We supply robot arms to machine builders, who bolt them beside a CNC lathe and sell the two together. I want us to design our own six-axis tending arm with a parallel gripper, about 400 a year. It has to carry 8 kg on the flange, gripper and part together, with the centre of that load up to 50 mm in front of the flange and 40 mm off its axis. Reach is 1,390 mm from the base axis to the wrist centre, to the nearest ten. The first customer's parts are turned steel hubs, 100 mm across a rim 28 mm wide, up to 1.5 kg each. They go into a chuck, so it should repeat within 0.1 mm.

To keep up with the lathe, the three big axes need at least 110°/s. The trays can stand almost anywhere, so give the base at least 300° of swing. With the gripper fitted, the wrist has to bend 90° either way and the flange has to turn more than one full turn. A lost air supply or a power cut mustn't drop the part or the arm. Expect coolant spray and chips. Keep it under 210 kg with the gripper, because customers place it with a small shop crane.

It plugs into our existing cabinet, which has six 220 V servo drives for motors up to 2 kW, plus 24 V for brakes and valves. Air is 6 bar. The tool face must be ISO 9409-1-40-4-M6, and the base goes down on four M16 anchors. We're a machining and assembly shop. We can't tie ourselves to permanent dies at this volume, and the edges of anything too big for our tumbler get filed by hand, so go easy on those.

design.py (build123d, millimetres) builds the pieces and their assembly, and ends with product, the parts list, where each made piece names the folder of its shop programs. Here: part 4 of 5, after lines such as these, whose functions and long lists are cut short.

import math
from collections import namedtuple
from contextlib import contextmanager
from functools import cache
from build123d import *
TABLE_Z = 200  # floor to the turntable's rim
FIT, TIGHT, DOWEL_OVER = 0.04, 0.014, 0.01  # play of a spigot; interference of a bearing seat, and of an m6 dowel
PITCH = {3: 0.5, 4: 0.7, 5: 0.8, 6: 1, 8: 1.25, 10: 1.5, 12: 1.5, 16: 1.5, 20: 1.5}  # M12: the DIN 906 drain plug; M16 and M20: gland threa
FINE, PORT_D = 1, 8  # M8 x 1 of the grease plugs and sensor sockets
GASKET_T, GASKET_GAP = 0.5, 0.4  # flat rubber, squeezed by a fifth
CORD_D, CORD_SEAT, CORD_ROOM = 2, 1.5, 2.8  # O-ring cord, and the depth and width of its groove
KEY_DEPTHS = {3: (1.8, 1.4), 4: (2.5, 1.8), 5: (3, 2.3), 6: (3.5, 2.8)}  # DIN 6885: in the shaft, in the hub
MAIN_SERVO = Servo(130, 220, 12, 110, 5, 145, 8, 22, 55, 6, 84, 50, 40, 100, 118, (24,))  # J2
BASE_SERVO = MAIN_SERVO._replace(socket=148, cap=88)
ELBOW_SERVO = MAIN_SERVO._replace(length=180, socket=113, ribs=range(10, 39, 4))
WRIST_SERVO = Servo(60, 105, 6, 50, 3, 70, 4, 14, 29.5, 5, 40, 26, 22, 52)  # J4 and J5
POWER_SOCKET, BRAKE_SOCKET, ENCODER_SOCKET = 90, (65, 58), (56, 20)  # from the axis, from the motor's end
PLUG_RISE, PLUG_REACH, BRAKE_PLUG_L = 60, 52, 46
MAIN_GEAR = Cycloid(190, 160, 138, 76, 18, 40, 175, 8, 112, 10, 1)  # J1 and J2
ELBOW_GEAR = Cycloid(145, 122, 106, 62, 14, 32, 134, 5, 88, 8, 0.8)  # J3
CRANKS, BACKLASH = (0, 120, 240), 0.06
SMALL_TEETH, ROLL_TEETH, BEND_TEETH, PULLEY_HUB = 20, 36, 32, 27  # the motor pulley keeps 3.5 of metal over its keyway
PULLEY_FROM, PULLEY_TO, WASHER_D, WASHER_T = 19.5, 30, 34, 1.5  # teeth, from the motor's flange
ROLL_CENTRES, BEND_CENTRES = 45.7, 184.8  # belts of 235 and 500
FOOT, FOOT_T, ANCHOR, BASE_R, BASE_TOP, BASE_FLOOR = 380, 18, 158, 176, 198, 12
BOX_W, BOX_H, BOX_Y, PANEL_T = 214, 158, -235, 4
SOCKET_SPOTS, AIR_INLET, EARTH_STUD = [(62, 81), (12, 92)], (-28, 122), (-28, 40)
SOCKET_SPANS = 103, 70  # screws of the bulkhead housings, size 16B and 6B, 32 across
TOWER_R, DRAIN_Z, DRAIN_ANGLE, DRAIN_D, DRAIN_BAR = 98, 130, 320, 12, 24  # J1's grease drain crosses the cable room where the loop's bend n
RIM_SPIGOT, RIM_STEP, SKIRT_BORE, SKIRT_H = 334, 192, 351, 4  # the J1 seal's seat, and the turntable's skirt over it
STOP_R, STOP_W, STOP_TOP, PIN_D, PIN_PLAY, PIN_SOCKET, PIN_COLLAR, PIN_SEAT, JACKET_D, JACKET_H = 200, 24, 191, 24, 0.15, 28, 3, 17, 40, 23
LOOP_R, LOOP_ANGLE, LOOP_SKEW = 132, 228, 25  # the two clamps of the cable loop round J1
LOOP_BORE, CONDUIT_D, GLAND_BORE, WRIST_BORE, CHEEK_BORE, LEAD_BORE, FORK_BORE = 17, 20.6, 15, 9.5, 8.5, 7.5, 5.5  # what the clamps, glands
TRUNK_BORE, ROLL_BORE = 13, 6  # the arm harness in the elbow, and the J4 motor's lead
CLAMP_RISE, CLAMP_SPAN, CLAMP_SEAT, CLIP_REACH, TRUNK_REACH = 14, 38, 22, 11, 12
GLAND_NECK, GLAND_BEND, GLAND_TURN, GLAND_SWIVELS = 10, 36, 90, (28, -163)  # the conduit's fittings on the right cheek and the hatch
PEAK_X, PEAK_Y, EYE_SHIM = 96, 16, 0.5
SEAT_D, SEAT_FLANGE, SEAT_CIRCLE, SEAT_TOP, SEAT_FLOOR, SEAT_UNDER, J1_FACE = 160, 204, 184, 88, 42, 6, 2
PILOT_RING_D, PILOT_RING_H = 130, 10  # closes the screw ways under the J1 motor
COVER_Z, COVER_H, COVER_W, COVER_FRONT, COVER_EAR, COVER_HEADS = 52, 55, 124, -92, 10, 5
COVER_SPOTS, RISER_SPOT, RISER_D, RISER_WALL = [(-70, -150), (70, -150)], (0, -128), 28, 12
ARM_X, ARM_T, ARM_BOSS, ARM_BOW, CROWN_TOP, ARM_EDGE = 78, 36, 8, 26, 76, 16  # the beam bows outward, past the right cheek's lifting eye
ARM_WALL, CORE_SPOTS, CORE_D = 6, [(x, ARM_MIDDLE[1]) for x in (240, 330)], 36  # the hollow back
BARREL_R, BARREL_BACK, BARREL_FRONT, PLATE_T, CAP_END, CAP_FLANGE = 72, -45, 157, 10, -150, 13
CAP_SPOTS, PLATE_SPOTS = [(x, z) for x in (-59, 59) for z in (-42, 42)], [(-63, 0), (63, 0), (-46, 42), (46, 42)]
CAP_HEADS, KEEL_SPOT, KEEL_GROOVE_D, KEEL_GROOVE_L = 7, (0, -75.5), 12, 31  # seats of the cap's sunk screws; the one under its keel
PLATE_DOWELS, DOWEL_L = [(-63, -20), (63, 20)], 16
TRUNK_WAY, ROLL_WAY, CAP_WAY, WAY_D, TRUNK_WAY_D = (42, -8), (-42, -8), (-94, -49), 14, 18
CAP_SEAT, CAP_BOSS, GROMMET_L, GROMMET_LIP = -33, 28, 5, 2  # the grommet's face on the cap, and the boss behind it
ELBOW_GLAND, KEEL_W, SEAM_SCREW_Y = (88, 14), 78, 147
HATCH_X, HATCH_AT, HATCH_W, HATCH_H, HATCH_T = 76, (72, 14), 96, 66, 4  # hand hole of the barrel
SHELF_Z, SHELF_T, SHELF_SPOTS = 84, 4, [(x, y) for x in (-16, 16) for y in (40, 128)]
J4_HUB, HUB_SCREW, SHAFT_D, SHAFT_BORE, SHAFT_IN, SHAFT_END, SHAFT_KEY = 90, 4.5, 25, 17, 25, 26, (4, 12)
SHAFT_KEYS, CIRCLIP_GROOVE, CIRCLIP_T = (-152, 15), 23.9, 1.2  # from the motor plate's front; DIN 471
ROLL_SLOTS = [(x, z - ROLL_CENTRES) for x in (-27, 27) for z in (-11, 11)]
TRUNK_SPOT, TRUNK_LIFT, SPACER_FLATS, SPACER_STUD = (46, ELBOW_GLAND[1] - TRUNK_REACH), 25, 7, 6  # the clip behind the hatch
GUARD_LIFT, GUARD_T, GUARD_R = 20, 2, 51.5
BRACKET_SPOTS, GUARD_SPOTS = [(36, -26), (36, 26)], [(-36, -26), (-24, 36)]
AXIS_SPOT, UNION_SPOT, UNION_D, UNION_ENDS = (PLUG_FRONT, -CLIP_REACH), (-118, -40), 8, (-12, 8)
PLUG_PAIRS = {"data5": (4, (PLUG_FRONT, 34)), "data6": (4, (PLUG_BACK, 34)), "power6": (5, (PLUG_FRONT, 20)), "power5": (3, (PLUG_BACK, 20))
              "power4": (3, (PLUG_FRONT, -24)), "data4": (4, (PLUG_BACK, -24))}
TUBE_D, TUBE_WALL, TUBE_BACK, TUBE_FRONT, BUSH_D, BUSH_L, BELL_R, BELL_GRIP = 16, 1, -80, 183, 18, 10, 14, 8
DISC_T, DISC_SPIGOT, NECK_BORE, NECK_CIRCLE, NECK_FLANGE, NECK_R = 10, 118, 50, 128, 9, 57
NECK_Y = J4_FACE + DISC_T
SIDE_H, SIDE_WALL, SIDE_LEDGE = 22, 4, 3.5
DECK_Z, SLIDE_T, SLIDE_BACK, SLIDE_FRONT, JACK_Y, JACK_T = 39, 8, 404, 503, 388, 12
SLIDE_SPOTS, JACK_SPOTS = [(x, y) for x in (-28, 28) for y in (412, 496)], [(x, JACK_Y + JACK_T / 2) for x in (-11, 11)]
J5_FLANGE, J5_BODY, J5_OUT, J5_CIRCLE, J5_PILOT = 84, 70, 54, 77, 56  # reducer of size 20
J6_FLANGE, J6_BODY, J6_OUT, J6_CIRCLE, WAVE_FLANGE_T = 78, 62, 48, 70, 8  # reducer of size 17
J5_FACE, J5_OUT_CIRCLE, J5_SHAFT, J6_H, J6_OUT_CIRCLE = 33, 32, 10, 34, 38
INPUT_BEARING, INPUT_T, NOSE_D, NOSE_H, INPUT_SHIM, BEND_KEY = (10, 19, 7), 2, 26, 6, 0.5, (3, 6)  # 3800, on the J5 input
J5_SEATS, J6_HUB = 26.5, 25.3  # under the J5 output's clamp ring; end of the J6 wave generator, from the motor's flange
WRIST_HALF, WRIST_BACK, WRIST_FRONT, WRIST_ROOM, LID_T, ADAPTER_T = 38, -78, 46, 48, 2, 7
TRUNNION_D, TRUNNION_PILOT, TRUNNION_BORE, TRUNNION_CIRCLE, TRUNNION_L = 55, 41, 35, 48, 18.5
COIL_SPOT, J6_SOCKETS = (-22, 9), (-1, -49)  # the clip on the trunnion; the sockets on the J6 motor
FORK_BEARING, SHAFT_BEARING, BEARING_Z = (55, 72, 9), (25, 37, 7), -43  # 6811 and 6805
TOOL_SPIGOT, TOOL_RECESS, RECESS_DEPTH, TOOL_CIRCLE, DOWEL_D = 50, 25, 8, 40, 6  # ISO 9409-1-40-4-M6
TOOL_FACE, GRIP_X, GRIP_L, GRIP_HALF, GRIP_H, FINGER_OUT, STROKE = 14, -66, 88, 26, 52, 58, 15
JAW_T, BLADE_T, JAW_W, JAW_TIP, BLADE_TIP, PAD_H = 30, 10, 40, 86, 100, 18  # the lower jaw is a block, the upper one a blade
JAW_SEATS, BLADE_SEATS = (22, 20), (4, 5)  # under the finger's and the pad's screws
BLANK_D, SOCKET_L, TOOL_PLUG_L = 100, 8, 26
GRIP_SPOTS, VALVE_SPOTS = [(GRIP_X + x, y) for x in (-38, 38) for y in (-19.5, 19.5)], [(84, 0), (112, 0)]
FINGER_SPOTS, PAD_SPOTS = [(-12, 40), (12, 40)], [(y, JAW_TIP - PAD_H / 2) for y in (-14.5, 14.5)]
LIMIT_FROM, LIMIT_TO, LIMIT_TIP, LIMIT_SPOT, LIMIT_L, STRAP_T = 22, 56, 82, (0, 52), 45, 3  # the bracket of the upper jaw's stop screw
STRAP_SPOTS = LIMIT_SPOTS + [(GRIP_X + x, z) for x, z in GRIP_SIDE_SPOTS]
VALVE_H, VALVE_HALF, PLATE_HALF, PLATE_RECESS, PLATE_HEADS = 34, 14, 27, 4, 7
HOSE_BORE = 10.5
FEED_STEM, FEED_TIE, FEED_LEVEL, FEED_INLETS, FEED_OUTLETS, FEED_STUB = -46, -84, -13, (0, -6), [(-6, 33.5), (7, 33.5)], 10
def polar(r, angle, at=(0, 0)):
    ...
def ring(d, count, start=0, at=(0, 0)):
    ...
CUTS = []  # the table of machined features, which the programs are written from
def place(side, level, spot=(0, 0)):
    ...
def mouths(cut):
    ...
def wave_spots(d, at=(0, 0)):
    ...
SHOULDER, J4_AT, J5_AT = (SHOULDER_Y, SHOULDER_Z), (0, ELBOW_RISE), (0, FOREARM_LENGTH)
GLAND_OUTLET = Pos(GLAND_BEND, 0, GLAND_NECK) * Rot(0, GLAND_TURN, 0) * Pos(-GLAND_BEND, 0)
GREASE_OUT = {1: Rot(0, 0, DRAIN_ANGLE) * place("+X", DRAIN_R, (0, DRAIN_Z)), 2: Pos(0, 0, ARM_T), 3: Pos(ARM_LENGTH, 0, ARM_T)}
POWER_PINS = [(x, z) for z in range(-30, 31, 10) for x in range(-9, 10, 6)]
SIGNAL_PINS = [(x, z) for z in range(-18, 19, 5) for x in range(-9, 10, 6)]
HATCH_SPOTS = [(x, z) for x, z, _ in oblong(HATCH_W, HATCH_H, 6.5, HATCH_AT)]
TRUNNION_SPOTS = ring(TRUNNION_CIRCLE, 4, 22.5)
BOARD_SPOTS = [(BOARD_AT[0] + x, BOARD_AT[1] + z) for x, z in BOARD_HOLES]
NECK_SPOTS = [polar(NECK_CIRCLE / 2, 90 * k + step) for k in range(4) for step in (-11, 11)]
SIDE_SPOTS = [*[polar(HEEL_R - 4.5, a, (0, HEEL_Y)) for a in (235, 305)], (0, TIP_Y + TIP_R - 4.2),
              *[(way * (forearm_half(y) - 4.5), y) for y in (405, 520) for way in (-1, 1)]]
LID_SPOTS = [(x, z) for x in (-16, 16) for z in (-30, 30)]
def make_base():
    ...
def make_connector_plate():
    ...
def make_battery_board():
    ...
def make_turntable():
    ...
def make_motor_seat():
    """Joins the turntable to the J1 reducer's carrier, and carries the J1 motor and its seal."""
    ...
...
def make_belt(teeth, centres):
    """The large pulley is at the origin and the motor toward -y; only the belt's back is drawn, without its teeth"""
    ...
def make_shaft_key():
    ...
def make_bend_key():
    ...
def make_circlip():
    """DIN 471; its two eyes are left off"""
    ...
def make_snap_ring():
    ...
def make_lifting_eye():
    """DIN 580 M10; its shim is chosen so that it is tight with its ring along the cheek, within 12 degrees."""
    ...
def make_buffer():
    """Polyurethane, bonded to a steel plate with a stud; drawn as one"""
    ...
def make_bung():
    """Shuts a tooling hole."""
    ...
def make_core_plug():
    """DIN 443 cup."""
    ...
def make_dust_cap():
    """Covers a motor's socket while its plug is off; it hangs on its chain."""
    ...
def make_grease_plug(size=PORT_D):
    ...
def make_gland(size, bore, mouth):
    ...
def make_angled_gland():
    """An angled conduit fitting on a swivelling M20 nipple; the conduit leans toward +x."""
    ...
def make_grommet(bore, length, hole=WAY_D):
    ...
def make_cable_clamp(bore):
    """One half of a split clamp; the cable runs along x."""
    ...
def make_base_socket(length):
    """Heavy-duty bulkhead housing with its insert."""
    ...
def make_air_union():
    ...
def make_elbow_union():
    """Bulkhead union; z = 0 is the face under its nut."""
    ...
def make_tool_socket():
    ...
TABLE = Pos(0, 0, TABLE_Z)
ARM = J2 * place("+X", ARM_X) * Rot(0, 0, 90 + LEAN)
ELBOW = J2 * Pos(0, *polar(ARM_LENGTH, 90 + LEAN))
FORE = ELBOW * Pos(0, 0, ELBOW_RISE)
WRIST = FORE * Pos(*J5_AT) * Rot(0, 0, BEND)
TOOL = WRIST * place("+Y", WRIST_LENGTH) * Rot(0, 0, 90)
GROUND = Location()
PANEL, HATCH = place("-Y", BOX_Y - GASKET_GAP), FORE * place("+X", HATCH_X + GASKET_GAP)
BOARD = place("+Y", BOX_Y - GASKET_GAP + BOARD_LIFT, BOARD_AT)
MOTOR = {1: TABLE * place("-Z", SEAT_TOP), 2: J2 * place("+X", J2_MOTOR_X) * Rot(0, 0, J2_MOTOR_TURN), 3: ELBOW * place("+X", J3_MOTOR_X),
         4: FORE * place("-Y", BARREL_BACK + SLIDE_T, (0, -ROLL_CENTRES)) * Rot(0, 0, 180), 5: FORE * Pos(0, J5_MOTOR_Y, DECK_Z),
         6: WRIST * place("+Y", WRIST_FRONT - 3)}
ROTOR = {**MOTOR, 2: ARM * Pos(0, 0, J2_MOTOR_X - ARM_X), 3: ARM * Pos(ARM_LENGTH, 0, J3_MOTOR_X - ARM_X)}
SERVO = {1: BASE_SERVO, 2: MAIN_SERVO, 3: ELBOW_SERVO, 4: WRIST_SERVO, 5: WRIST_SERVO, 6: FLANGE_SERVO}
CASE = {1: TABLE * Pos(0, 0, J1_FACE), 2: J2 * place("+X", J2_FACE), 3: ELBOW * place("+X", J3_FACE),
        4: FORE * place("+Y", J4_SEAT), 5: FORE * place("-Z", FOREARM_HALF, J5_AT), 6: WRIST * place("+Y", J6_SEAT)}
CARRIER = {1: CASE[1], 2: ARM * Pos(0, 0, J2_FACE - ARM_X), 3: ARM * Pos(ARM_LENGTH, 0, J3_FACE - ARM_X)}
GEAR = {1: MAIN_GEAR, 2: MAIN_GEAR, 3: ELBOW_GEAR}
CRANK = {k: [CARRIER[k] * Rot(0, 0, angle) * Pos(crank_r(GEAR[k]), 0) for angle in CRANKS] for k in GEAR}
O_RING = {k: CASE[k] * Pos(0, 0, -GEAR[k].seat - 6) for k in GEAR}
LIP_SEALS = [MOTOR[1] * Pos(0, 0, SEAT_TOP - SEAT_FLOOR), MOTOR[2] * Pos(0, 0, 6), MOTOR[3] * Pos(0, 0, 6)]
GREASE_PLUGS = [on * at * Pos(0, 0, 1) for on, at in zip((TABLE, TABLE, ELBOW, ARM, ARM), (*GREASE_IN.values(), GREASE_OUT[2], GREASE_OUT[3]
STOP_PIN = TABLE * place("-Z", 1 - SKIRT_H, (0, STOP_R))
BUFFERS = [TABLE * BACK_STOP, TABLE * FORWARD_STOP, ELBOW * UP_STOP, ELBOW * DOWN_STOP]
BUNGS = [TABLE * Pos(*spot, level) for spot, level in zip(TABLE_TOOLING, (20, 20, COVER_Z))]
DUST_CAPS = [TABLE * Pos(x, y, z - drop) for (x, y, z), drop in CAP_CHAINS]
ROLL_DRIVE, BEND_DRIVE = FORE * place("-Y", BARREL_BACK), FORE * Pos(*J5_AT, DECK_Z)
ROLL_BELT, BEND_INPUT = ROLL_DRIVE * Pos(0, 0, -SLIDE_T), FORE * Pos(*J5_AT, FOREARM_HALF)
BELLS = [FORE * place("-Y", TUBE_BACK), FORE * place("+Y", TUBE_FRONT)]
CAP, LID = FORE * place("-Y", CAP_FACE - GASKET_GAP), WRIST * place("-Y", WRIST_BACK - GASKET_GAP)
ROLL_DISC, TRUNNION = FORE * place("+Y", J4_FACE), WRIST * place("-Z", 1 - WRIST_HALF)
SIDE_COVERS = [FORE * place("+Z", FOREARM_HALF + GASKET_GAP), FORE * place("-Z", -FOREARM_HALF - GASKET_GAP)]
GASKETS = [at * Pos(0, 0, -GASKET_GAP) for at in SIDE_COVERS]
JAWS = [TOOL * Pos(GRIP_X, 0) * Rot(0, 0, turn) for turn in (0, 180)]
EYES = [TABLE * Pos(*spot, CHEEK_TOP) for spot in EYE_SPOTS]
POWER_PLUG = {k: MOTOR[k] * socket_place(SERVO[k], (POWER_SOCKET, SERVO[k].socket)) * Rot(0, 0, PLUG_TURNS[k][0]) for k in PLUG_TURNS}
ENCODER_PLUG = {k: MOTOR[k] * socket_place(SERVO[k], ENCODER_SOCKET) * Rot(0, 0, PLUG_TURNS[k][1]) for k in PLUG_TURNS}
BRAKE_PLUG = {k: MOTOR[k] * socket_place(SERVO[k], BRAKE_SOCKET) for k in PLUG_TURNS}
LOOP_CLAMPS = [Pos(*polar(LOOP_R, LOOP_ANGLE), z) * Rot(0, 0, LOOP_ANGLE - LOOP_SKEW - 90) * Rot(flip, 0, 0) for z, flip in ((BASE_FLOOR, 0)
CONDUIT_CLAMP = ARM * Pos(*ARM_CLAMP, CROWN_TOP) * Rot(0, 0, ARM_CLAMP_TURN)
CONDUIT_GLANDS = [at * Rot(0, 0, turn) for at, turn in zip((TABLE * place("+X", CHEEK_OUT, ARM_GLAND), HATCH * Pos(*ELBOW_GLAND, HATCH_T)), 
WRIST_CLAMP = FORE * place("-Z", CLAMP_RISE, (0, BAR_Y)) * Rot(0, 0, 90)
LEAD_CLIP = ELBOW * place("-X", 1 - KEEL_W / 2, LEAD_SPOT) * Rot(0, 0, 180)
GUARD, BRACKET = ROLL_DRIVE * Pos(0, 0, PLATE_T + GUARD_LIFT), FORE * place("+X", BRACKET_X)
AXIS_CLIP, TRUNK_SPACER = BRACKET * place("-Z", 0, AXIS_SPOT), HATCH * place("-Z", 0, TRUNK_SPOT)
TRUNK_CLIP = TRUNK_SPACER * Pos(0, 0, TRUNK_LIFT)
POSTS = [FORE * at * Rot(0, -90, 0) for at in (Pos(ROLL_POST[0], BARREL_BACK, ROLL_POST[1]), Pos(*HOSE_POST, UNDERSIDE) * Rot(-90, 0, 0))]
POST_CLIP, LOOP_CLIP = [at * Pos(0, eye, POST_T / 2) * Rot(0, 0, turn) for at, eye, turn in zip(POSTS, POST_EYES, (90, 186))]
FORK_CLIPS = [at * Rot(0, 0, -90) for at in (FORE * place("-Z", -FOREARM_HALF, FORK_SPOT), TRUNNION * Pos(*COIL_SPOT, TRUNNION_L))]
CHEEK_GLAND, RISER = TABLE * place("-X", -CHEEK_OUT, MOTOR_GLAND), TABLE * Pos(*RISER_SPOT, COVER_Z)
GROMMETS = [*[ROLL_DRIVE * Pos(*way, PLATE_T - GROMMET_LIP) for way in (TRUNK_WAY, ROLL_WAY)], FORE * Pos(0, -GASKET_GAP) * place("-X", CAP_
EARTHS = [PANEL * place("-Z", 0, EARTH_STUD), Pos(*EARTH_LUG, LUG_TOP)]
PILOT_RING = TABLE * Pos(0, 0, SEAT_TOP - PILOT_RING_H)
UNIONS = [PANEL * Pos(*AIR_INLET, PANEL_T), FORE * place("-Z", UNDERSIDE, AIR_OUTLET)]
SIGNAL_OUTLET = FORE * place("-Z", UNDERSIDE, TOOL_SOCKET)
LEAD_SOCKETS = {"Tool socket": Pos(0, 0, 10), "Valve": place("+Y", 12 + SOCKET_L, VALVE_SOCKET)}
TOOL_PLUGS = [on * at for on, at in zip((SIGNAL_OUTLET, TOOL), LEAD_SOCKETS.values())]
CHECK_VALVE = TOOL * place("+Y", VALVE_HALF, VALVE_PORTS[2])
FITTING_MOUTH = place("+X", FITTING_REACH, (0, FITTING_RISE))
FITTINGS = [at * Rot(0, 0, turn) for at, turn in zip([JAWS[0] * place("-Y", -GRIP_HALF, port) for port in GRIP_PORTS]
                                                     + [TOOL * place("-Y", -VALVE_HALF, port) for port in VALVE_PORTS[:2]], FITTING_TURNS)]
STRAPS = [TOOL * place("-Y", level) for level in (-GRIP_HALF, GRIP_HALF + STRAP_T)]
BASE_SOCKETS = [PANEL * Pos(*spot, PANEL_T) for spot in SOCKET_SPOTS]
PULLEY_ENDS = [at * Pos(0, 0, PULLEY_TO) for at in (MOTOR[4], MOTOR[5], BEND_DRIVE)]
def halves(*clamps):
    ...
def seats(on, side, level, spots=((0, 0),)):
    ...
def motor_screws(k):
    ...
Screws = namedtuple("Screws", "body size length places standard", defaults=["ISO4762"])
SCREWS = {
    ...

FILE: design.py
    "Hatch screw": Screws("elbow", 4, 12, seats(HATCH, "+Z", HATCH_T, HATCH_SPOTS)),
    "Grease screw": Screws("elbow", 5, 8, seats(FORE, "-X", -BARREL_R, [(SEAM_SCREW_Y, 0)]), "ISO7380"),
    "Plate screw": Screws("elbow", 4, 12, seats(ROLL_DRIVE, "+Z", PLATE_T - 5, PLATE_SPOTS)),
    "Cap screw": Screws("elbow", 5, 30, seats(CAP, "+Z", CAP_HEADS, CAP_SPOTS)),
    "Keel screw": Screws("elbow", 4, 16, seats(CAP, "+Z", CAP_HEADS, [KEEL_SPOT])),
    "Neck screw": Screws("forearm", 6, 18, seats(FORE, "+Y", NECK_Y + NECK_FLANGE, NECK_SPOTS)),
    "Side cover screw": Screws("forearm", 4, 10, seats(SIDE_COVERS[0], "+Z", SIDE_LEDGE, SIDE_SPOTS)),
    "Junction cover screw": Screws("forearm", 4, 10, seats(SIDE_COVERS[1], "+Z", SIDE_LEDGE, SIDE_SPOTS)),
    "J5 case screw": Screws("forearm", 4, 16, seats(BEND_INPUT, "+Z", INPUT_T, wave_spots(J5_CIRCLE))),
    "J5 output screw": Screws("wrist", 4, 16, seats(WRIST, "-Z", J5_SEATS - WASHER_T, wave_spots(J5_OUT_CIRCLE))),
    "J5 motor screw": Screws("forearm", 4, 14, motor_screws(5)),
    "J5 pulley screw": Screws("J5 rotor", 4, 10, seats(PULLEY_ENDS[1], "+Z", WASHER_T), "ISO7380"),
    "Bend pulley screw": Screws("J5 input", 4, 10, seats(PULLEY_ENDS[2], "+Z", WASHER_T), "ISO7380"),
    "Slide screw": Screws("forearm", 4, 16, seats(FORE, "+Z", DECK_Z + SLIDE_T, SLIDE_SPOTS)),
    "Block screw": Screws("forearm", 4, 16, seats(FORE, "+Z", DECK_Z + 10, JACK_SPOTS)),
    "Jack screw": Screws("forearm", 4, 25, seats(FORE, "-Y", JACK_Y, [(0, DECK_Z + SLIDE_T / 2)])),
    "Trunnion screw": Screws("wrist", 3, 25, seats(TRUNNION, "+Z", TRUNNION_L - 3, TRUNNION_SPOTS)),
    "Lid screw": Screws("wrist", 3, 8, seats(LID, "+Z", LID_T, LID_SPOTS)),
    "J6 case screw": Screws("wrist", 4, 25, seats(CASE[6], "+Z", WAVE_FLANGE_T, ring(J6_CIRCLE, 6))),
    "J6 motor screw": Screws("wrist", 3, 12, motor_screws(6)),
    "J6 output screw": Screws("flange", 3, 12, seats(TOOL, "+Z", -8, wave_spots(J6_OUT_CIRCLE))),
    "Tool screw": Screws("flange", 6, 18, seats(TOOL, "+Z", PLATE_HEADS, ring(TOOL_CIRCLE, 4, 45))),
    "J6 shaft screw": Screws("J6 rotor", 3, 10, seats(MOTOR[6], "+Z", J6_HUB + WASHER_T), "ISO7380"),
    "Gripper screw": Screws("flange", 5, 55, seats(TOOL, "+Z", TOOL_FACE + GRIP_H - 6, GRIP_SPOTS)),
    "Valve screw": Screws("flange", 4, 45, seats(TOOL, "+Z", TOOL_FACE + VALVE_H, VALVE_SPOTS)),
    "Strap screw": Screws("flange", 4, 10, seats(STRAPS[0], "+Z", STRAP_T, STRAP_SPOTS)),
    "Far strap screw": Screws("flange", 4, 10, seats(STRAPS[1], "-Z", 0, STRAP_SPOTS)),
    "Jaw stop screw": Screws("flange", 8, LIMIT_L, seats(JAWS[0], "+X", FINGER_OUT + BLADE_T + STROKE + LIMIT_L, [LIMIT_SPOT]), "ISO4026"),
    "Upper jaw screw": Screws("upper jaw", 5, 12, seats(JAWS[0], "+X", FINGER_OUT + BLADE_SEATS[0], FINGER_SPOTS)),
    "Upper pad screw": Screws("upper jaw", 4, 10, seats(JAWS[0], "+X", FINGER_OUT + BLADE_SEATS[1], PAD_SPOTS)),
    "Lower jaw screw": Screws("lower jaw", 5, 30, seats(JAWS[1], "+X", FINGER_OUT + JAW_SEATS[0], FINGER_SPOTS)),
    "Lower pad screw": Screws("lower jaw", 4, 25, seats(JAWS[1], "+X", FINGER_OUT + JAW_SEATS[1], PAD_SPOTS)),
}


def screws(name):
    row = SCREWS[name]
    return [at * make_screw(row.size, row.length, row.standard) for at in row.places]


def point(at, x=0, y=0, z=0):
    return [round(v, 3) for v in (at * Pos(x, y, z)).position]


def toward(at, x=0, y=0, z=0):
    return [round(v, 6) for v in ((at * Pos(x, y, z)).position - at.position).normalized()]


# ================================================================ Wiring
# The cabinet holds the breaker, the fused supplies, six servo drives, six brake outputs and the stop button, whose contactor cuts the drives and the brakes' 24 V.
# Power socket: 3 x 220 V and earth from each drive to its motor (J1 7.5 A, J2 10 A, J3 5 A, J4 and J5 1.6 A, J6 0.9 A; three times that at peak).
# Signal socket: 24 V to each brake (0.8 A on J1 to J3, 0.3 A on the wrist); 24 V 0.1 A to the gripper's valve;
# 5 V 0.6 A and six serial pairs to the battery board, from which a screened cable takes them, with the cell's 3.6 V, to each encoder.
# The power socket's two earth terminals go to the connector plate and to the base, each to a screw of its own.
# Each screen runs through from the encoder to the signal socket, and is earthed by the board's standoffs.
MOTOR_WIRES = {1: ("1.5 mm2", 7.5), 2: ("2.5 mm2", 10), 3: ("AWG18", 5), 4: ("AWG24", 1.6), 5: ("AWG24", 1.6), 6: ("AWG24", 0.9)}
CONTROLLER_NETS = ["+5V", "0V", *[f"SD{k}{pole}" for k in SERVO for pole in "+-"], "SCREEN"]
ENCODER_CABLE_D, WRIST_AXES = 3.6, (5, 6)
GRIP_WIRES = [("GRIP+", 9, 4, "black"), ("GRIP-", 10, 3, "violet")]  # net, pin at the plug bracket, pin of the M8 plugs


def encoder_nets(k):
    return ["SCREEN", "+5V", "0V", "BAT", "0V", f"SD{k}+", f"SD{k}-"]


def end(on, by, at, **more):
    """A harness end whose cable leaves along the place's z."""
    return {"on": on, "by": by, "at": point(at), "out": toward(at, z=1), "row": toward(at, x=1), **more}


def hold(on, spot, along, **more):
    return {"at": point(on, *spot), "along": toward(on, *along), **more}


def led(on, *spots):
    return [point(on, *spot) for spot in spots]


def sleeved(*via, cover="sleeve"):
    return {"via": list(via), "cover": cover}


def motor_ends(k):
    if k not in GEAR:
        # The plugs pass the guide tube, or J4's hole in the motor plate, one after the other
        spots = [place("-Y", -23, (J6_SOCKETS[0], J6_SOCKETS[1] + step)) for step in (2.6, -4)] if k == 6 else [
            Rot(0, 0, -45) * place("+X", WRIST_SERVO.cap / 2 + 2, (step if k == 5 else -step, 11 - WRIST_SERVO.length)) for step in (5.5, -5.5)]
        return {f"{name}{k}": end(*motor(k, "stator" if k == 6 else "encoder"), by, MOTOR[k] * at)
                for name, by, at in zip(("motor", "encoder"), ("Micro-Fit 2x3", "JST GH 7"), spots)}
    outlet = place("+X", PLUG_REACH, (0, PLUG_RISE))
    return {f"{name}{k}": end(*motor(k, part), by, at, drawn=f"{kind} plug-{k}", after=f"{kind} plug-{k}", fitted_in_place=True)
            for name, part, kind, by, at in (("motor", "stator", "Power", "M23 4", POWER_PLUG[k] * outlet),
                                             ("encoder", "encoder", "Encoder", "M23 10", ENCODER_PLUG[k] * outlet),
                                             ("brake", "brake", "Brake", "M12 2", BRAKE_PLUG[k] * Pos(0, 0, BRAKE_PLUG_L)))}


def bracket_ends(axes, other):
    """The plug pairs under the rear cap. The arm's halves are housed after threading, and snap into the bracket; no power plug fits a data socket."""
    own = {"out": LEFT, "body": "elbow", "after": "Axis clip screw-1"} if other == "Arm" else {
        "out": RIGHT, "on": "Plug bracket-1", "after": "Guard screw-1", "fitted_in_place": True}
    return {name: {"by": f"Micro-Fit 2x{pairs}", "at": point(BRACKET, *spot), "row": FRONT, "mates": f"{other}.{name}", "keyed": "numbered sleeves", **own}
            for name, (pairs, spot) in PLUG_PAIRS.items() if int(name[-1]) in axes}


def motor_wires(k, first, last):
    """Phases, earth and brake, between two lists of six pins."""
    size, amps = MOTOR_WIRES[k]
    brake, brake_amps = ("AWG24", 0.8) if k in GEAR else ("AWG26", 0.3)
    cores = ((f"U{k}", size, "red", amps), (f"V{k}", size, "white", amps), (f"W{k}", size, "black", amps), ("PE", size, "green-yellow", 0),
             (f"BRAKE{k}+", brake, "orange", brake_amps), (f"BRAKE{k}-", brake, "violet", brake_amps))
    return [[net, a, b, f"{section} PTFE flex 600 V {colour}", load] for (net, section, colour, load), a, b in zip(cores, first, last)]


def pins(plug, count=6, skip=0):
    return [f"{plug}.{skip + n + 1}" for n in range(count)]


def encoder_cable(k, first, last):
    colours = ("grey", "red", "black", "orange", "brown", "blue", "violet")
    return {"kind": "6x0.08 twisted pair screened robot cable", "d": ENCODER_CABLE_D, "from": first, "to": last,
            "cores": [[net, str(n), str(n), colour, 0.1 if "V" in net else 0.01] for n, (net, colour) in enumerate(zip(encoder_nets(k), colours), 1)]}


def air_line(first, last, d=4):
    return {"kind": "PU hose 4 mm blue" if d == 4 else "PU hose 6x4 blue", "d": d, "from": first, "to": last}


def clipped(at, bore, by, along=None, reach=CLIP_REACH):
    return hold(at, (0, reach, bore / 2 + 1.5), along or RIGHT, by=by, after=by)


def arm_harness():
    """From the connector plate to the motors of J1 to J3 and the plug bracket."""
    ends = {
        "power": end("Power socket-1", "solder", BASE_SOCKETS[0] * place("-Z", -14), pins={str(n + 1): point(BASE_SOCKETS[0], *spot, -14) for n, spot in enumerate(POWER_PINS[:26])}),
        "signal": end("Signal socket-1", "solder", BASE_SOCKETS[1] * place("-Z", -14), pins={str(n + 1): point(BASE_SOCKETS[1], *spot, -14) for n, spot in enumerate(SIGNAL_PINS[:29])}),
        "earth": end("Earth screw-1", "ring M5", PANEL * place("-Z", -1, EARTH_STUD) * Rot(0, -90, 0), row=FRONT),
        "bond": end("Base earth screw-1", "ring M5", EARTHS[1] * Pos(0, 0, 1) * Rot(0, 90, 0), row=UP),
        "air": end("Air union-1", "fitting", UNIONS[0] * place("-Z", -12)),
        **{f"board{k}": {"board": "Battery board-1", "ref": f"J{k}", "keyed": "numbered sleeves"} for k in range(1, 8)},
        **{name: row for k in GEAR for name, row in motor_ends(k).items()},
        **bracket_ends([4], "Roll"), **bracket_ends(WRIST_AXES, "Wrist"),
        "union": end("Elbow union-1", "fitting", BRACKET * place("+Z", UNION_ENDS[1], UNION_SPOT), after="Guard screw-1"),
    }
    holds = {
        "panel": hold(GROUND, (20, -134, 56), (0.7, 0.1, 0.7)),
        "board": hold(GROUND, (0, -118, 112), (-1, -0.15, 0)),
        **{name: hold(at, (0, 0, CLAMP_RISE), RIGHT, by=f"Loop clamp-{n}", after=f"Loop clamp-{n}") for n, name, at in zip((2, 4), ("floor", "table"), LOOP_CLAMPS)},
        "riser": hold(RISER, (0, 0, -5), UP, by="Riser grommet-1", after="@turntable"),
        "cheek": hold(TABLE, (-88, -8, 140), (0, 0.5, 0.87)),
        "J1": hold(TABLE, (-76, -32, 204), (0.1, -0.85, 0.5)),
        "cheek gland": hold(CHEEK_GLAND, (0, 0, 6), UP, by="Cheek gland-1", after="Cheek gland-1"),
        "J2": hold(TABLE, (-160, 88, 184), (-0.6, 0.7, -0.4)),
        **{name: hold(at * GLAND_OUTLET, (0, 0, 12), UP, by=by, after=by) for name, at, by in zip(("shoulder", "hatch"), CONDUIT_GLANDS, copies("Conduit gland", 2))},
        "arm": hold(CONDUIT_CLAMP, (0, 0, CLAMP_RISE), RIGHT, by="Conduit clamp-2", after="Conduit clamp-2"),
        "cap": hold(GROMMETS[2], (0, 0, -1.5), UP, by="Lead grommet-1", after="@rear cap"),
        "barrel": {**clipped(TRUNK_CLIP, TRUNK_BORE, "Trunk clip-1", reach=TRUNK_REACH), "after": "@hatch"},
        "plate": hold(GROMMETS[0], (0, 0, -3), UP, by="Trunk grommet-1", after="Trunk grommet-1"),
        "guard": hold(GUARD, (*TRUNK_WAY, GUARD_T + 3), UP),
        "J3": hold(ELBOW, (-150, 84, -66), (-0.3, -0.1, -1)),
        "keel": clipped(LEAD_CLIP, LEAD_BORE, "Lead clip-1"),
    }
    # The loop round J1 lies in a U on its side, whose bend rolls half as far as the turntable turns
    half = [(a, 80) for a in range(20, 120, 15)] + [(110 + x / 2.3, z) for x, z in (polar(80, a) for a in (70, 50, 30, 10))]
    loop = [(*polar(LOOP_R - 6, LOOP_ANGLE - a), (BASE_FLOOR + TABLE_Z) / 2 + way * z) for way in (-1, 1) for a, z in half[::-way]]
    bend = [(0, 0, -8), *[(x, 0, z) for x, z in (polar(GLAND_BEND, a, (GLAND_BEND, GLAND_NECK)) for a in (180, 150, 120))]]
    runs = [
        ["power", 140, *led(GROUND, (66, -165, 92), (52, -136, 82)), "panel"],
        ["signal", 140, *led(GROUND, (18, -175, 98), (38, -142, 90)), "panel"],
        ["earth", 140, *led(GROUND, (10, -222, 42), (50, -195, 60)), "power"],
        ["bond", 58, "panel"],
        ["board7", 150, *led(GROUND, (-45, -180, 122), (0, -180, 108)), "signal"],
        ["air", 185, *led(GROUND, (-20, -180, 122), (25, -145, 112), (38, -134, 85)), "panel"],
        *[[f"board{k}", 132 + 4 * k, *led(GROUND, (-47, -180, 124 - 11 * k), (-36, -134, 113 - 3 * k)), "board"] for k in SERVO],
        ["board", 90, *led(GROUND, (34, -122, 92)), "panel"],
        sleeved("panel", 135, *led(GROUND, (-15, -138, 34), (-60, -128, 27)), "floor", cover="braid"),
        sleeved("floor", 810, *led(GROUND, *loop), "table", cover="braid"),
        sleeved("table", 145, *led(TABLE, (-60, -128, -13), (-14, -134, 4)), "riser", cover="braid"),
        sleeved("riser", 215, *led(TABLE, (-12, -112, 82), (-50, -86, 86), (-80, -52, 95)), "cheek"),
        sleeved("cheek", 85, *led(TABLE, (-82, -4, 178)), "J1"),
        sleeved("J1", 150, *led(TABLE, (-73, -75, 200), (-74, -128, 170)), "motor1"),
        ["J1", 145, *led(TABLE, (-78, -65, 240), (-78, -102, 278)), "encoder1"],
        sleeved("J1", 185, *led(TABLE, (-70, -80, 238), (-42, -125, 254), (-12, -136, 250)), "brake1"),
        sleeved("cheek", 140, *led(TABLE, (-78, 30, 180), (-80, 62, 198)), "cheek gland", 53, "J2"),
        sleeved("J2", 125, *led(TABLE, (-162, 135, 160)), "motor2"),
        ["J2", 120, *led(TABLE, (-205, 122, 180)), "encoder2"],
        sleeved("J2", 195, *led(TABLE, (-180, 160, 165), (-183, 218, 190)), "brake2"),
        sleeved("riser", 390, *led(TABLE, (24, -110, 82), (52, -86, 88), (84, -45, 102), (80, 10, 116), (76, 56, 126), (86, 80, 129)),
                *led(CONDUIT_GLANDS[0], *bend), "shoulder"),
        sleeved("shoulder", 540, *led(TABLE, (158, 182, 215), (160, 161, 311), (163, 98, 366), (166, 30, 416), (168, -12, 505)), "arm",
                555, *led(ELBOW, (167, 246, -96), (160, 173, -29), (148, 87, -18), (138, 7, 9), (128, -22, 101)), "hatch", cover="conduit 15"),
        sleeved("hatch", 150, *led(CONDUIT_GLANDS[1], *bend[::-1]), *led(FORE, (52, 80, 14)), "barrel", 99, "plate", 30, "guard"),
        sleeved("guard", 112, *led(FORE, (38, -100, -24), (18, -94, -46)), "cap",
                178, *led(FORE, (-62, -84, -54), (-62, -30, -70)), "keel", 200, *led(FORE, (-62, 84, -90), (-110, 86, -140)), "J3"),
        sleeved("J3", 140, *led(ELBOW, (-168, 62, -125), (-160, 32, -148)), "motor3"),
        ["J3", 175, *led(ELBOW, (-175, 88, -125), (-212, 86, -145), (-230, 58, -124)), "encoder3"],
        sleeved("J3", 150, *led(ELBOW, (-150, 56, -120), (-140, 16, -134)), "brake3"),
        *[["guard", length, *led(FORE, spot), name] for name, length, spot in (
            ("power4", 55, (36, -98, -18)), ("power5", 80, (36, -116, 6)), ("power6", 65, (38, -98, 6)), ("data4", 70, (37, -116, -16)),
            ("data5", 72, (40, -103, 14)), ("data6", 86, (38, -118, 16)), ("union", 68, (36, -110, -26)))],
    ]
    plugs = {k: pins(f"motor{k}", 4) + pins(f"brake{k}", 2) if k in GEAR else pins(f"power{k}") for k in SERVO}
    wires = [*[wire for k in SERVO for wire in motor_wires(k, pins("power", 4, 4 * k - 4) + pins("signal", 2, len(CONTROLLER_NETS) + 2 * k - 2), plugs[k])],
             *[[net, pin, f"power6.{n}", f"AWG26 PTFE flex 600 V {colour}", 0.1] for (net, n, _, colour), pin in zip(GRIP_WIRES, pins("signal", 2, 27))],
             ["PE", "power.25", "earth.1", "2.5 mm2 green-yellow"], ["PE", "power.26", "bond.1", "2.5 mm2 green-yellow"]]
    cables = [*[encoder_cable(k, f"board{k}", f"encoder{k}" if k in GEAR else f"data{k}") for k in SERVO], air_line("air", "union"),
              {"kind": "14x0.14 twisted pair screened cable", "d": 6.6, "from": "signal", "to": "board7",
               "cores": [[net, str(n), str(n), "white" if n % 2 else "black", 0.6 if "V" in net else 0.01] for n, net in enumerate(CONTROLLER_NETS, 1)]}]
    return {"name": "Arm", "after": "Loop clamp-1", "ends": ends, "holds": holds, "runs": runs, "wires": wires, "cables": cables}


def roll_harness():
    """The J4 motor's own lead, which is plugged and clipped on the bench, before the drive goes into the barrel"""
    holds = {"post": clipped(POST_CLIP, ROLL_BORE, "Post clip-1"), "plate": hold(GROMMETS[1], (0, 0, -3), UP, by="Split grommet-1", after="Split grommet-1"),
             "guard": hold(GUARD, (*ROLL_WAY, GUARD_T + 3), UP)}
    runs = [["motor4", 52, "post"], ["encoder4", 58, "post"], sleeved("post", 71, "plate", 30, "guard"), ["guard", 60, "power4"], ["guard", 72, "data4"]]
    return {"name": "Roll", "after": "Post screw-1", "ends": {**motor_ends(4), **bracket_ends([4], "Arm")}, "holds": holds, "runs": runs,
            "wires": motor_wires(4, pins("power4"), pins("motor4")), "cables": [encoder_cable(4, "data4", "encoder4")]}

def wrist_harness():
    """From the plug bracket to the motors of J5 and J6 and the tool outlets. Its wires lie loose along J4, and in a coil round J5"""
    ends = {**bracket_ends(WRIST_AXES, "Arm"), **motor_ends(5), **motor_ends(6),
            "union": end("Elbow union-1", "fitting", BRACKET * place("-Z", UNION_ENDS[0], UNION_SPOT)),
            "air": end("Air union-2", "fitting", UNIONS[1] * place("-Z", -12)), "tool": end("Tool socket-1", "solder", SIGNAL_OUTLET * place("-Z", -8), pitch=2)}
    holds = {
        "axis": clipped(AXIS_CLIP, WRIST_BORE, "Axis clip-1", LEFT),
        "bar": hold(WRIST_CLAMP, (0, 0, CLAMP_RISE), RIGHT, by="Wrist clamp-2", after="Wrist clamp-2"),
        "J5": hold(FORE, (20, 372, -26), (0.3, 0.85, -0.4)),
        "fork": clipped(FORK_CLIPS[0], FORK_BORE, "Fork clip-1", LEFT),
        "trunnion": clipped(FORK_CLIPS[1], FORK_BORE, "Fork clip-2"),
    }
    coil = [(*polar(min(33, 14 + (angle - 125) / 6), angle, J5_AT), max(-69, -57 - angle / 40)) for angle in range(530, 160, -40)]
    runs = [
        ["power5", 65, *led(FORE, (-18, -128, 14), (-10, -124, 3)), "axis"],
        ["power6", 75, *led(FORE, (-22, -106, 16), (-12, -121, 4)), "axis"],
        ["data5", 140, *led(FORE, (-22, -101, 32), (-38, -114, 14), (-20, -128, -1)), "axis"],
        ["data6", 148, *led(FORE, (-22, -127, 32), (-35, -131, 14), (-16, -130, -2)), "axis"],
        ["union", 95, *led(FORE, (-27, -122, -30), (-18, -130, -9)), "axis"],
        ["axis", 420, *led(FORE, (0, -70, 0), (0, 50, 0), (0, 180, 0)), "bar"],
        ["bar", 72, "J5"], ["J5", 84, "motor5"], ["J5", 80, "encoder5"],
        ["bar", 128, *led(FORE, (10, 360, 10), (18, 392, 0)), "tool"],
        ["bar", 130, *led(FORE, (-10, 368, -16)), "air"],
        {"via": ["bar", 250, *led(FORE, (-24, 365, -20), (-32, 415, -50), (-33, 460, -58), (-27, 500, -61)), "fork"], "cover": "ties"},
        ["fork", 345, *led(FORE, *coil), "trunnion"],
        ["trunnion", 40, "motor6"], ["trunnion", 46, "encoder6"],
    ]
    wires = [*[wire for k in WRIST_AXES for wire in motor_wires(k, pins(f"power{k}"), pins(f"motor{k}"))],
             *[[net, f"power6.{n}", f"tool.{pin}", f"AWG26 PTFE flex 600 V {colour}", 0.1] for net, n, pin, colour in GRIP_WIRES]]
    cables = [*[encoder_cable(k, f"data{k}", f"encoder{k}") for k in WRIST_AXES], air_line("union", "air")]
    return {"name": "Wrist", "after": "Wrist clamp-1", "ends": ends, "holds": holds, "runs": runs, "wires": wires, "cables": cables}


def hose(name, port, length, points):
    """From a port of the valve to the gripper's."""
    ends = {name: end(f"Elbow fitting-{n + 1}", "fitting", FITTINGS[n] * FITTING_MOUTH) for name, n in (("in", port + 2), ("out", port))}
    return {"name": name, "ends": ends, "runs": [["in", length, *points, "out"]], "cables": [air_line("in", "out", 6)]}


def tool_supply(name, air, socket, feed, runs, holds):
    """The air line and the 24 V lead on one side of the feed-through, which comes with its leads."""
    k, ring_half, ports = list(LEAD_SOCKETS).index(socket), *feed
    ends = {"air": air, "plug": end(f"{socket}-1", "M8 4", TOOL_PLUGS[k] * Pos(0, 0, TOOL_PLUG_L), drawn=f"Tool plug-{k + 1}"),
            "port": end(ring_half, "fitting", ports[0]), "lead": end(ring_half, "lead", ports[1], pitch=1.4)}
    lead = {"kind": "2x0.25 robot cable grey", "d": 4.2, "from": "plug", "to": "lead",
            "cores": [[net, str(pin), str(n), colour, 0.1] for n, (net, _, pin, colour) in enumerate(GRIP_WIRES, 1)]}
    return {"name": name, "ends": ends, "holds": holds, "runs": runs, "cables": [air_line("air", "port", 6), lead]}


def tool_harnesses():
    """Air and 24 V cross J5 in a loop from the forearm's clip to the feed-through, and J6 inside that; the valve holds the jaws shut without current."""
    inlets = "Feed-through stator-1", seats(TOOL, "-X", FEED_STEM, [(y, FEED_LEVEL) for y in FEED_INLETS])
    outlets = "Feed-through rotor-1", seats(TOOL, "+Z", FEED_STUB, FEED_OUTLETS)
    holds = {"pair": clipped(LOOP_CLIP, HOSE_BORE, "Hose clip-1"), "wrist": hold(TOOL, (FEED_TIE, 5, FEED_LEVEL), (-1, 0.5, 0), tie=inlets[0])}
    loop = [["air", 60, "pair"], ["plug", 73, "pair"], ["wrist", 39, "port"], ["wrist", 40, "lead"],
            {"via": ["pair", 332, *led(FORE, (-30, 500, -162), (-48, 590, -172), (-72, 668, -160), (-86, 662, -118)), "wrist"], "cover": "ties"}]
    tails = [["port", 100, *led(TOOL, (6, 34, 34), (40, 32, 41)), "air"], ["lead", 168, *led(TOOL, (26, 38, 26), (76, 46, 26), (120, 66, 30)), "plug"]]
    return [tool_supply("Tool", end("Air union-2", "fitting", UNIONS[1] * Pos(0, 0, 16)), "Tool socket", inlets, loop, holds),
            tool_supply("Valve", end("Check valve-1", "fitting", CHECK_VALVE * FITTING_MOUTH), "Valve", outlets, tails, {}),
            hose("Closing hose", 0, 113, led(TOOL, (20, -36, 14))), hose("Opening hose", 1, 171, led(TOOL, (20, -36, 7)))]


# ================================================================ The parts list
THREADS = {}  # each piece's tapped holes


def thread(at, size, length, male=False, pitch=None):
    """A thread that runs down from a place."""
    return {"male": male, "d": size, "pitch": pitch or PITCH[size], "from": point(at), "to": point(at, z=-length)}


@cache
def built(name, maker, *sizes):
    CUTS.clear()
    shape = maker(*sizes)
    THREADS[name] = [thread(at, cut["d"], cut["depth"], pitch=cut["pitch"]) for cut in CUTS if "pitch" in cut for at in mouths(cut)]
    return shape


ORANGE, BLACK, OLIVE = "#f88c14 paint", "#17171a paint", "#4f6b48 paint"
IRON, DUCTILE, CAST, ALLOY, SHEET, STEEL = "cast iron", "ductile iron", "aluminium A356", "aluminium 6061-T6", "mild steel S235", "steel C45"
GEAR_STEEL, HARD_ALLOY, ACETAL, STAINLESS = "case-hardening steel 16MnCr5", "aluminium 7075-T6", "acetal (POM)", "stainless steel 304"
MADE = {
    "Base": (IRON, BLACK), "Connector plate": (SHEET, BLACK), "Battery board": ("FR4", "green plastic"),
    "Turntable": (DUCTILE, ORANGE), "Motor seat": (HARD_ALLOY, "black anodised aluminium"), "Cable cover": (CAST, ORANGE),
    "Main pinion": (GEAR_STEEL, "steel"), "Elbow pinion": (GEAR_STEEL, "steel"), "Lower arm": (DUCTILE, ORANGE),
    "Elbow housing": (CAST, ORANGE), "Shelf": (SHEET, ORANGE), "Motor plate": (ALLOY, ORANGE), "Rear cap": (CAST, ORANGE),
    "Roll shaft": (STEEL, "blackened steel"), "Motor pulley": (ALLOY, "aluminium"), "Roll pulley": (ALLOY, "aluminium"),
    "Bend pulley": (ALLOY, "aluminium"), "Pulley washer": (SHEET, "zinc steel"), "Roll disc": (ALLOY, ORANGE),
    "Guide tube": (STAINLESS, "steel"), "Guide bell": (ACETAL, "white plastic"), "Forearm": (CAST, ORANGE),
    "Belt cover": (CAST, ORANGE), "Junction cover": (CAST, ORANGE),
    "Motor slide": (SHEET, "blackened steel"), "Tension block": (SHEET, "blackened steel"), "Wrist housing": (CAST, ORANGE),
    "Wrist lid": (SHEET, ORANGE), "Trunnion": (STEEL, "blackened steel"), "Flange adapter": (ALLOY, "black anodised"),
    "Tool flange": (STEEL, "blackened steel"), "Tool plate": (ALLOY, "aluminium"), "Jaw": (ALLOY, "aluminium"),
    "Jaw blade": (HARD_ALLOY, "aluminium"), "Jaw bracket": (ALLOY, "aluminium"), "Bracket strap": (SHEET, "zinc steel"),
    "Centring ring": (STEEL, "blackened steel"), "Jaw pad": (STEEL, "blackened steel"), "Stop pin": (STEEL, "blackened steel"),
    "Hatch": (SHEET, ORANGE), "Roll slide": (SHEET, "blackened steel"), "Bearing retainer": (SHEET, "zinc steel"), "Harness post": (ALLOY, "black anodised"),
    "Hose post": (ALLOY, "black anodised"),
    "Pilot ring": (ALLOY, "black anodised aluminium"), "Belt guard": (SHEET, "zinc steel"), "Plug bracket": (SHEET, "zinc steel"),
    "Input flange": (STEEL, "blackened steel"), "Shaft washer": (SHEET, "zinc steel"), "Clamp ring": (SHEET, "zinc steel"),
    **{f"{name} gasket": ("rubber NBR", "black rubber") for name in ("Panel", "Hatch", "Cap", "Cover", "Lid")},
}
MOTOR_NAME = {1: ("Base", 1), 2: ("Shoulder", 1), 3: ("Elbow", 1), 4: ("Wrist", 1), 5: ("Wrist", 2), 6: ("Flange", 1)}
REDUCER_NAME = {1: ("Main", 1), 2: ("Main", 2), 3: ("Elbow", 1), 4: ("Roll", 1), 5: ("Bend", 1), 6: ("Flange", 1)}
MOTOR_PARTS, WAVE_PARTS = ("stator", "brake", "encoder", "rotor"), ("circular spline", "flexspline", "wave generator")
UP, DOWN, RIGHT, LEFT, FRONT, BACK = [0, 0, 1], [0, 0, -1], [1, 0, 0], [-1, 0, 0], [0, 1, 0], [0, -1, 0]


def motor(k, *parts):
    return [f"{MOTOR_NAME[k][0]} {part}-{MOTOR_NAME[k][1]}" for part in parts or MOTOR_PARTS[:3]]


def reducer(k, *parts):
    return [f"{REDUCER_NAME[k][0]} {part}-{REDUCER_NAME[k][1]}" for part in parts]


def cranks(k):
    return [f"{REDUCER_NAME[k][0]} reducer crank-{3 * REDUCER_NAME[k][1] - 2 + n}" for n in range(len(CRANKS))]


def copies(name, count=0):
    return [f"{name}-{n + 1}" for n in range(count or len(SCREWS[name].places))]


def bought(name, title, finish, grams, material="steel", threads=()):
    socket = [thread(LEAD_SOCKETS[name], 8, 7, True, FINE)] if name in LEAD_SOCKETS else []
    return {name: {"bought": title, "finish": finish, "material": material, "grams": grams, "threads": [*THREADS[name], *threads, *socket]}}


def servo_pieces(name, servo, title, *grams):
    sockets = [[]] * 4
    if servo.socket:
        sockets = [[thread(socket_place(servo, at) * Pos(0, 0, length), d, length, True, 1)]
                   for at, d, length in (((POWER_SOCKET, servo.socket), 24, 12), (BRAKE_SOCKET, 12, 8), (ENCODER_SOCKET, 24, 12))] + [[]]
    title = f"AC servo motor {title}, with 24 V brake and 17-bit absolute encoder"
    return {key: row for part, finish, g, threads in zip(MOTOR_PARTS, (BLACK, BLACK, BLACK, "steel"), grams, sockets)
            for key, row in bought(f"{name} {part}", title, finish, g, threads=threads).items()}


def unit_pieces(name, parts, title, *grams):
    return {key: row for part, g in zip(parts, grams)
            for key, row in bought(f"{name} {part}", title, "blackened steel" if part == parts[0] else "steel", g).items()}


def put(names, way=None, travel=0):
    return {"put": [names] if isinstance(names, str) else names, **({"from": way, "travel": travel} if way else {})}


def drive(name):
    row = SCREWS[name]
    return put(copies(name), toward(row.places[0], z=1), row.length + 60)


def group(name, way, travel, *steps):
    return [{"group": name, "steps": list(steps)}, put(f"@{name}", way, travel)]


def reducer_steps(k, way):
    return [*group(f"J{k} reducer", way, 110, put(reducer(k, "reducer case", "reducer carrier") + cranks(k)),
                   put(reducer(k, "O-ring"), [-v for v in way], 50)), drive(f"J{k} case screw")]


def motor_steps(k, way, travel):
    return [put(f"Lip seal-{k}", way, travel),
            *group(f"J{k} motor", way, travel, put(motor(k, *MOTOR_PARTS)), put(reducer(k, "pinion"), [-v for v in way], 60), drive(f"J{k} pinion screw")),
            drive(f"J{k} motor screw")]


if __name__ == "__main__":
    assembly = Compound(children=[
        GROUND * built("Base", make_base),  # Base-1
        PANEL * built("Connector plate", make_connector_plate),  # Connector plate-1
        PANEL * Pos(0, 0, -GASKET_GAP) * built("Panel gasket", make_panel_gasket),  # Panel gasket-1
        BOARD * built("Battery board", make_battery_board),  # Battery board-1
        *[at * built("Standoff", make_ring, 3, 4.2, 8) for at in seats(PANEL, "-Z", PANEL_T, BOARD_SPOTS)],  # Standoff
        *[at * built("Earth washer", make_ring, 5.3, 10, 1) for at in EARTHS],  # Earth washer
        PANEL * Pos(*EARTH_STUD, PANEL_T) * built("Earth nut", make_nut, 5, 8, 4.7),  # Earth nut-1
        BASE_SOCKETS[0] * built("Power socket", make_base_socket, SOCKET_SPANS[0]),  # Power socket-1
        BASE_SOCKETS[1] * built("Signal socket", make_base_socket, SOCKET_SPANS[1]),  # Signal socket-1
        *[at * built("Air union", make_air_union) for at in UNIONS],  # Air union
        *[at * built("Loop clamp", make_cable_clamp, LOOP_BORE) for at in halves(*LOOP_CLAMPS)],  # Loop clamp
        Pos(0, 0, RIM_STEP) * built("Rim seal", make_rim_seal),  # Rim seal-1
        TABLE * built("Turntable", make_turntable),  # Turntable-1
        TABLE * built("Motor seat", make_motor_seat),  # Motor seat-1
        PILOT_RING * built("Pilot ring", make_pilot_ring),  # Pilot ring-1
        PILOT_RING * Pos(0, 0, PILOT_RING_H / 2) * built("Seat O-ring", make_o_ring, PILOT_RING_D - 2 * CORD_SEAT),  # Seat O-ring-1
        TABLE * Pos(0, 0, SEAT_TOP - CORD_SEAT + CORD_D / 2) * built("Motor O-ring", make_o_ring, MAIN_SERVO.pilot),  # Motor O-ring-1
        TABLE * Pos(0, 0, COVER_Z) * built("Cable cover", make_cable_cover),  # Cable cover-1
        *[at * Pos(0, 0, EYE_SHIM) * built("Lifting eye", make_lifting_eye) for at in EYES],  # Lifting eye
        *[at * built("Eye shim", make_ring, 10.5, 25, EYE_SHIM) for at in EYES],  # Eye shim
        *[at * built("Bung", make_bung) for at in BUNGS],  # Bung
        RISER * built("Riser grommet", make_grommet, LOOP_BORE, RISER_WALL, RISER_D),  # Riser grommet-1
        STOP_PIN * built("Stop pin", make_stop_pin),  # Stop pin-1
        STOP_PIN * built("Stop jacket", make_ring, PIN_D, JACKET_D, JACKET_H, 1),  # Stop jacket-1
        *[at * built("Buffer", make_buffer) for at in BUFFERS],  # Buffer
        *[at * built("Grease plug", make_grease_plug) for at in GREASE_PLUGS],  # Grease plug
        GREASE_OUT[1] * Pos(0, 0, 1) * built("Drain plug", make_grease_plug, DRAIN_D),  # Drain plug-1
        *[at * built("Conduit gland", make_angled_gland) for at in CONDUIT_GLANDS],  # Conduit gland
        CHEEK_GLAND * built("Cheek gland", make_gland, 16, 11, CHEEK_BORE),  # Cheek gland-1
        *[at * built("Main reducer case", make_reducer_case, MAIN_GEAR) for at in (CASE[1], CASE[2])],  # Main reducer case
        *[at * built("Main reducer carrier", make_reducer_carrier, MAIN_GEAR) for at in (CARRIER[1], CARRIER[2])],  # Main reducer carrier
        *[at * built("Main reducer crank", make_reducer_crank, MAIN_GEAR) for at in CRANK[1] + CRANK[2]],  # Main reducer crank
        *[at * built("Main O-ring", make_o_ring, MAIN_GEAR.spigot - 3.2) for at in (O_RING[1], O_RING[2])],  # Main O-ring
        *[at * built("Main pinion", make_main_pinion) for at in (ROTOR[1], ROTOR[2])],  # Main pinion
        *[at * built("Lip seal", make_lip_seal) for at in LIP_SEALS],  # Lip seal
        MOTOR[1] * built("Base stator", make_stator, BASE_SERVO),  # Base stator-1
        MOTOR[1] * built("Base brake", make_brake, BASE_SERVO),  # Base brake-1
        MOTOR[1] * built("Base encoder", make_encoder, BASE_SERVO),  # Base encoder-1
        ROTOR[1] * built("Base rotor", make_rotor, BASE_SERVO),  # Base rotor-1
        MOTOR[2] * built("Shoulder stator", make_stator, MAIN_SERVO),  # Shoulder stator-1
        MOTOR[2] * built("Shoulder brake", make_brake, MAIN_SERVO),  # Shoulder brake-1
        MOTOR[2] * built("Shoulder encoder", make_encoder, MAIN_SERVO),  # Shoulder encoder-1
        ROTOR[2] * built("Shoulder rotor", make_rotor, MAIN_SERVO),  # Shoulder rotor-1
        *[at * built("Power plug", make_angled_plug) for at in POWER_PLUG.values()],  # Power plug
        *[at * built("Encoder plug", make_angled_plug) for at in ENCODER_PLUG.values()],  # Encoder plug
        *[at * built("Brake plug", make_brake_plug) for at in BRAKE_PLUG.values()],  # Brake plug
        *[at * built("Dust cap", make_dust_cap) for at in DUST_CAPS],  # Dust cap
        ARM * built("Lower arm", make_lower_arm),  # Lower arm-1
        *[at * built("Core plug", make_core_plug) for at in seats(ARM, "+Z", CROWN_TOP, CORE_SPOTS)],  # Core plug
        *[at * built("Conduit clamp", make_cable_clamp, CONDUIT_D) for at in halves(CONDUIT_CLAMP)],  # Conduit clamp
        ELBOW * built("Elbow housing", make_elbow_housing),  # Elbow housing-1
        CASE[3] * built("Elbow reducer case", make_reducer_case, ELBOW_GEAR),  # Elbow reducer case-1
        CARRIER[3] * built("Elbow reducer carrier", make_reducer_carrier, ELBOW_GEAR),  # Elbow reducer carrier-1
        *[at * built("Elbow reducer crank", make_reducer_crank, ELBOW_GEAR) for at in CRANK[3]],  # Elbow reducer crank
        O_RING[3] * built("Elbow O-ring", make_o_ring, ELBOW_GEAR.spigot - 3.2),  # Elbow O-ring-1
        ROTOR[3] * built("Elbow pinion", make_elbow_pinion),  # Elbow pinion-1
        MOTOR[3] * built("Elbow stator", make_stator, ELBOW_SERVO),  # Elbow stator-1
        MOTOR[3] * built("Elbow brake", make_brake, ELBOW_SERVO),  # Elbow brake-1
        MOTOR[3] * built("Elbow encoder", make_encoder, ELBOW_SERVO),  # Elbow encoder-1
        ROTOR[3] * built("Elbow rotor", make_rotor, ELBOW_SERVO),  # Elbow rotor-1
        FORE * Pos(0, 0, SHELF_Z) * built("Shelf", make_shelf),  # Shelf-1
        HATCH * built("Hatch", make_hatch),  # Hatch-1
        HATCH * Pos(0, 0, -GASKET_GAP) * built("Hatch gasket", make_hatch_gasket),  # Hatch gasket-1
        ROLL_DRIVE * built("Motor plate", make_motor_plate),  # Motor plate-1
        ROLL_DRIVE * built("Roll slide", make_roll_slide),  # Roll slide-1
        *[at * built("Slide washer", make_ring, 4.3, 9, 0.8) for at in seats(ROLL_DRIVE, "+Z", PLATE_T, ROLL_SLOTS)],  # Slide washer
        ROLL_DRIVE * Pos(0, 0, -2) * built("Bearing retainer", make_bearing_retainer),  # Bearing retainer-1
        *[at * built("Plate dowel", make_ring, 0, DOWEL_D + DOWEL_OVER, DOWEL_L, 0.6) for at in seats(ROLL_DRIVE, "+Z", -DOWEL_L / 2, PLATE_DOWELS)],  # Plate dowel
        POSTS[0] * built("Harness post", make_harness_post),  # Harness post-1
        POSTS[1] * built("Hose post", make_hose_post),  # Hose post-1
        *[at * built("Guard spacer", make_spacer, GUARD_LIFT) for at in seats(ROLL_DRIVE, "+Z", PLATE_T, BRACKET_SPOTS + GUARD_SPOTS)],  # Guard spacer
        GUARD * built("Belt guard", make_belt_guard),  # Belt guard-1
        BRACKET * built("Plug bracket", make_plug_bracket),  # Plug bracket-1
        BRACKET * Pos(*UNION_SPOT) * built("Elbow union", make_elbow_union),  # Elbow union-1
        BRACKET * place("-Z", 0, UNION_SPOT) * built("Union nut", make_nut, UNION_D, 13, 4),  # Union nut-1
        TRUNK_SPACER * built("Trunk spacer", make_spacer, TRUNK_LIFT),  # Trunk spacer-1
        CAP * built("Rear cap", make_rear_cap),  # Rear cap-1
        CAP * Pos(0, 0, -GASKET_GAP) * built("Cap gasket", make_cap_gasket),  # Cap gasket-1
        GROMMETS[0] * built("Trunk grommet", make_grommet, TRUNK_BORE, PLATE_T - GROMMET_LIP, TRUNK_WAY_D),  # Trunk grommet-1
        GROMMETS[1] * built("Split grommet", make_grommet, ROLL_BORE, PLATE_T - GROMMET_LIP),  # Split grommet-1
        GROMMETS[2] * built("Lead grommet", make_grommet, LEAD_BORE, GROMMET_L),  # Lead grommet-1
        *[at * built("Wrist stator", make_stator, WRIST_SERVO) for at in (MOTOR[4], MOTOR[5])],  # Wrist stator
        *[at * built("Wrist brake", make_brake, WRIST_SERVO) for at in (MOTOR[4], MOTOR[5])],  # Wrist brake
        *[at * built("Wrist encoder", make_encoder, WRIST_SERVO) for at in (MOTOR[4], MOTOR[5])],  # Wrist encoder
        *[at * built("Wrist rotor", make_rotor, WRIST_SERVO) for at in (MOTOR[4], MOTOR[5])],  # Wrist rotor
        *[at * built("Motor pulley", make_motor_pulley) for at in (MOTOR[4], MOTOR[5])],  # Motor pulley
        *[at * built("Pulley washer", make_pulley_washer) for at in PULLEY_ENDS],  # Pulley washer
        ROLL_BELT * built("Roll belt", make_belt, ROLL_TEETH, ROLL_CENTRES),  # Roll belt-1
        ROLL_BELT * Rot(0, 0, 90) * built("Roll pulley", make_roll_pulley),  # Roll pulley-1
        ROLL_DRIVE * built("Roll shaft", make_roll_shaft),  # Roll shaft-1
        *[ROLL_DRIVE * Pos(0, SHAFT_D / 2 - KEY_DEPTHS[SHAFT_KEY[0]][0], z) * built("Shaft key", make_shaft_key) for z in SHAFT_KEYS],  # Shaft key
        ROLL_BELT * Pos(0, 0, PULLEY_TO) * built("Circlip", make_circlip),  # Circlip-1
        ROLL_DRIVE * built("Shaft bearing inner", make_inner_ring, SHAFT_BEARING),  # Shaft bearing inner-1
        ROLL_DRIVE * built("Shaft bearing outer", make_outer_ring, SHAFT_BEARING),  # Shaft bearing outer-1
        CASE[4] * built("Roll circular spline", make_circular_spline, ROLL_WAVE),  # Roll circular spline-1
        CASE[4] * built("Roll flexspline", make_flexspline, ROLL_WAVE),  # Roll flexspline-1
        CASE[4] * Rot(0, 0, 90) * built("Roll wave generator", make_wave_generator, ROLL_WAVE),  # Roll wave generator-1
        ROLL_DISC * built("Roll disc", make_roll_disc),  # Roll disc-1
        ROLL_DISC * built("Face seal", make_face_seal),  # Face seal-1
        FORE * place("+Y", TUBE_BACK) * built("Guide tube", make_guide_tube),  # Guide tube-1
        *[at * built("Guide bell", make_guide_bell) for at in BELLS],  # Guide bell
        ROLL_DRIVE * Pos(0, 0, SHAFT_END - BUSH_L) * built("Guide bush", make_ring, TUBE_D + 2 * FIT, BUSH_D + FIT, BUSH_L, 0.3),  # Guide bush-1
        FORE * built("Forearm", make_forearm),  # Forearm-1
        SIDE_COVERS[0] * built("Belt cover", make_belt_cover),  # Belt cover-1
        SIDE_COVERS[1] * built("Junction cover", make_junction_cover),  # Junction cover-1
        *[at * built("Cover gasket", make_cover_gasket) for at in GASKETS],  # Cover gasket
        SIGNAL_OUTLET * built("Tool socket", make_tool_socket),  # Tool socket-1
        FORE * Pos(0, 0, DECK_Z) * built("Motor slide", make_motor_slide),  # Motor slide-1
        FORE * Pos(0, 0, DECK_Z) * built("Tension block", make_tension_block),  # Tension block-1
        BEND_DRIVE * built("Bend belt", make_belt, BEND_TEETH, BEND_CENTRES),  # Bend belt-1
        BEND_DRIVE * built("Bend pulley", make_bend_pulley),  # Bend pulley-1
        BEND_DRIVE * Pos(J5_SHAFT / 2 - KEY_DEPTHS[BEND_KEY[0]][0], 0, WRIST_SERVO.shaft_l) * built("Bend key", make_bend_key),  # Bend key-1
        BEND_INPUT * built("Input flange", make_input_flange),  # Input flange-1
        BEND_INPUT * place("-Z", NOSE_H) * built("Input bearing inner", make_inner_ring, INPUT_BEARING),  # Input bearing inner-1
        BEND_INPUT * place("-Z", NOSE_H) * built("Input bearing outer", make_outer_ring, INPUT_BEARING),  # Input bearing outer-1

        BEND_INPUT * Pos(0, 0, NOSE_H) * built("Input circlip", make_snap_ring),  # Input circlip-1
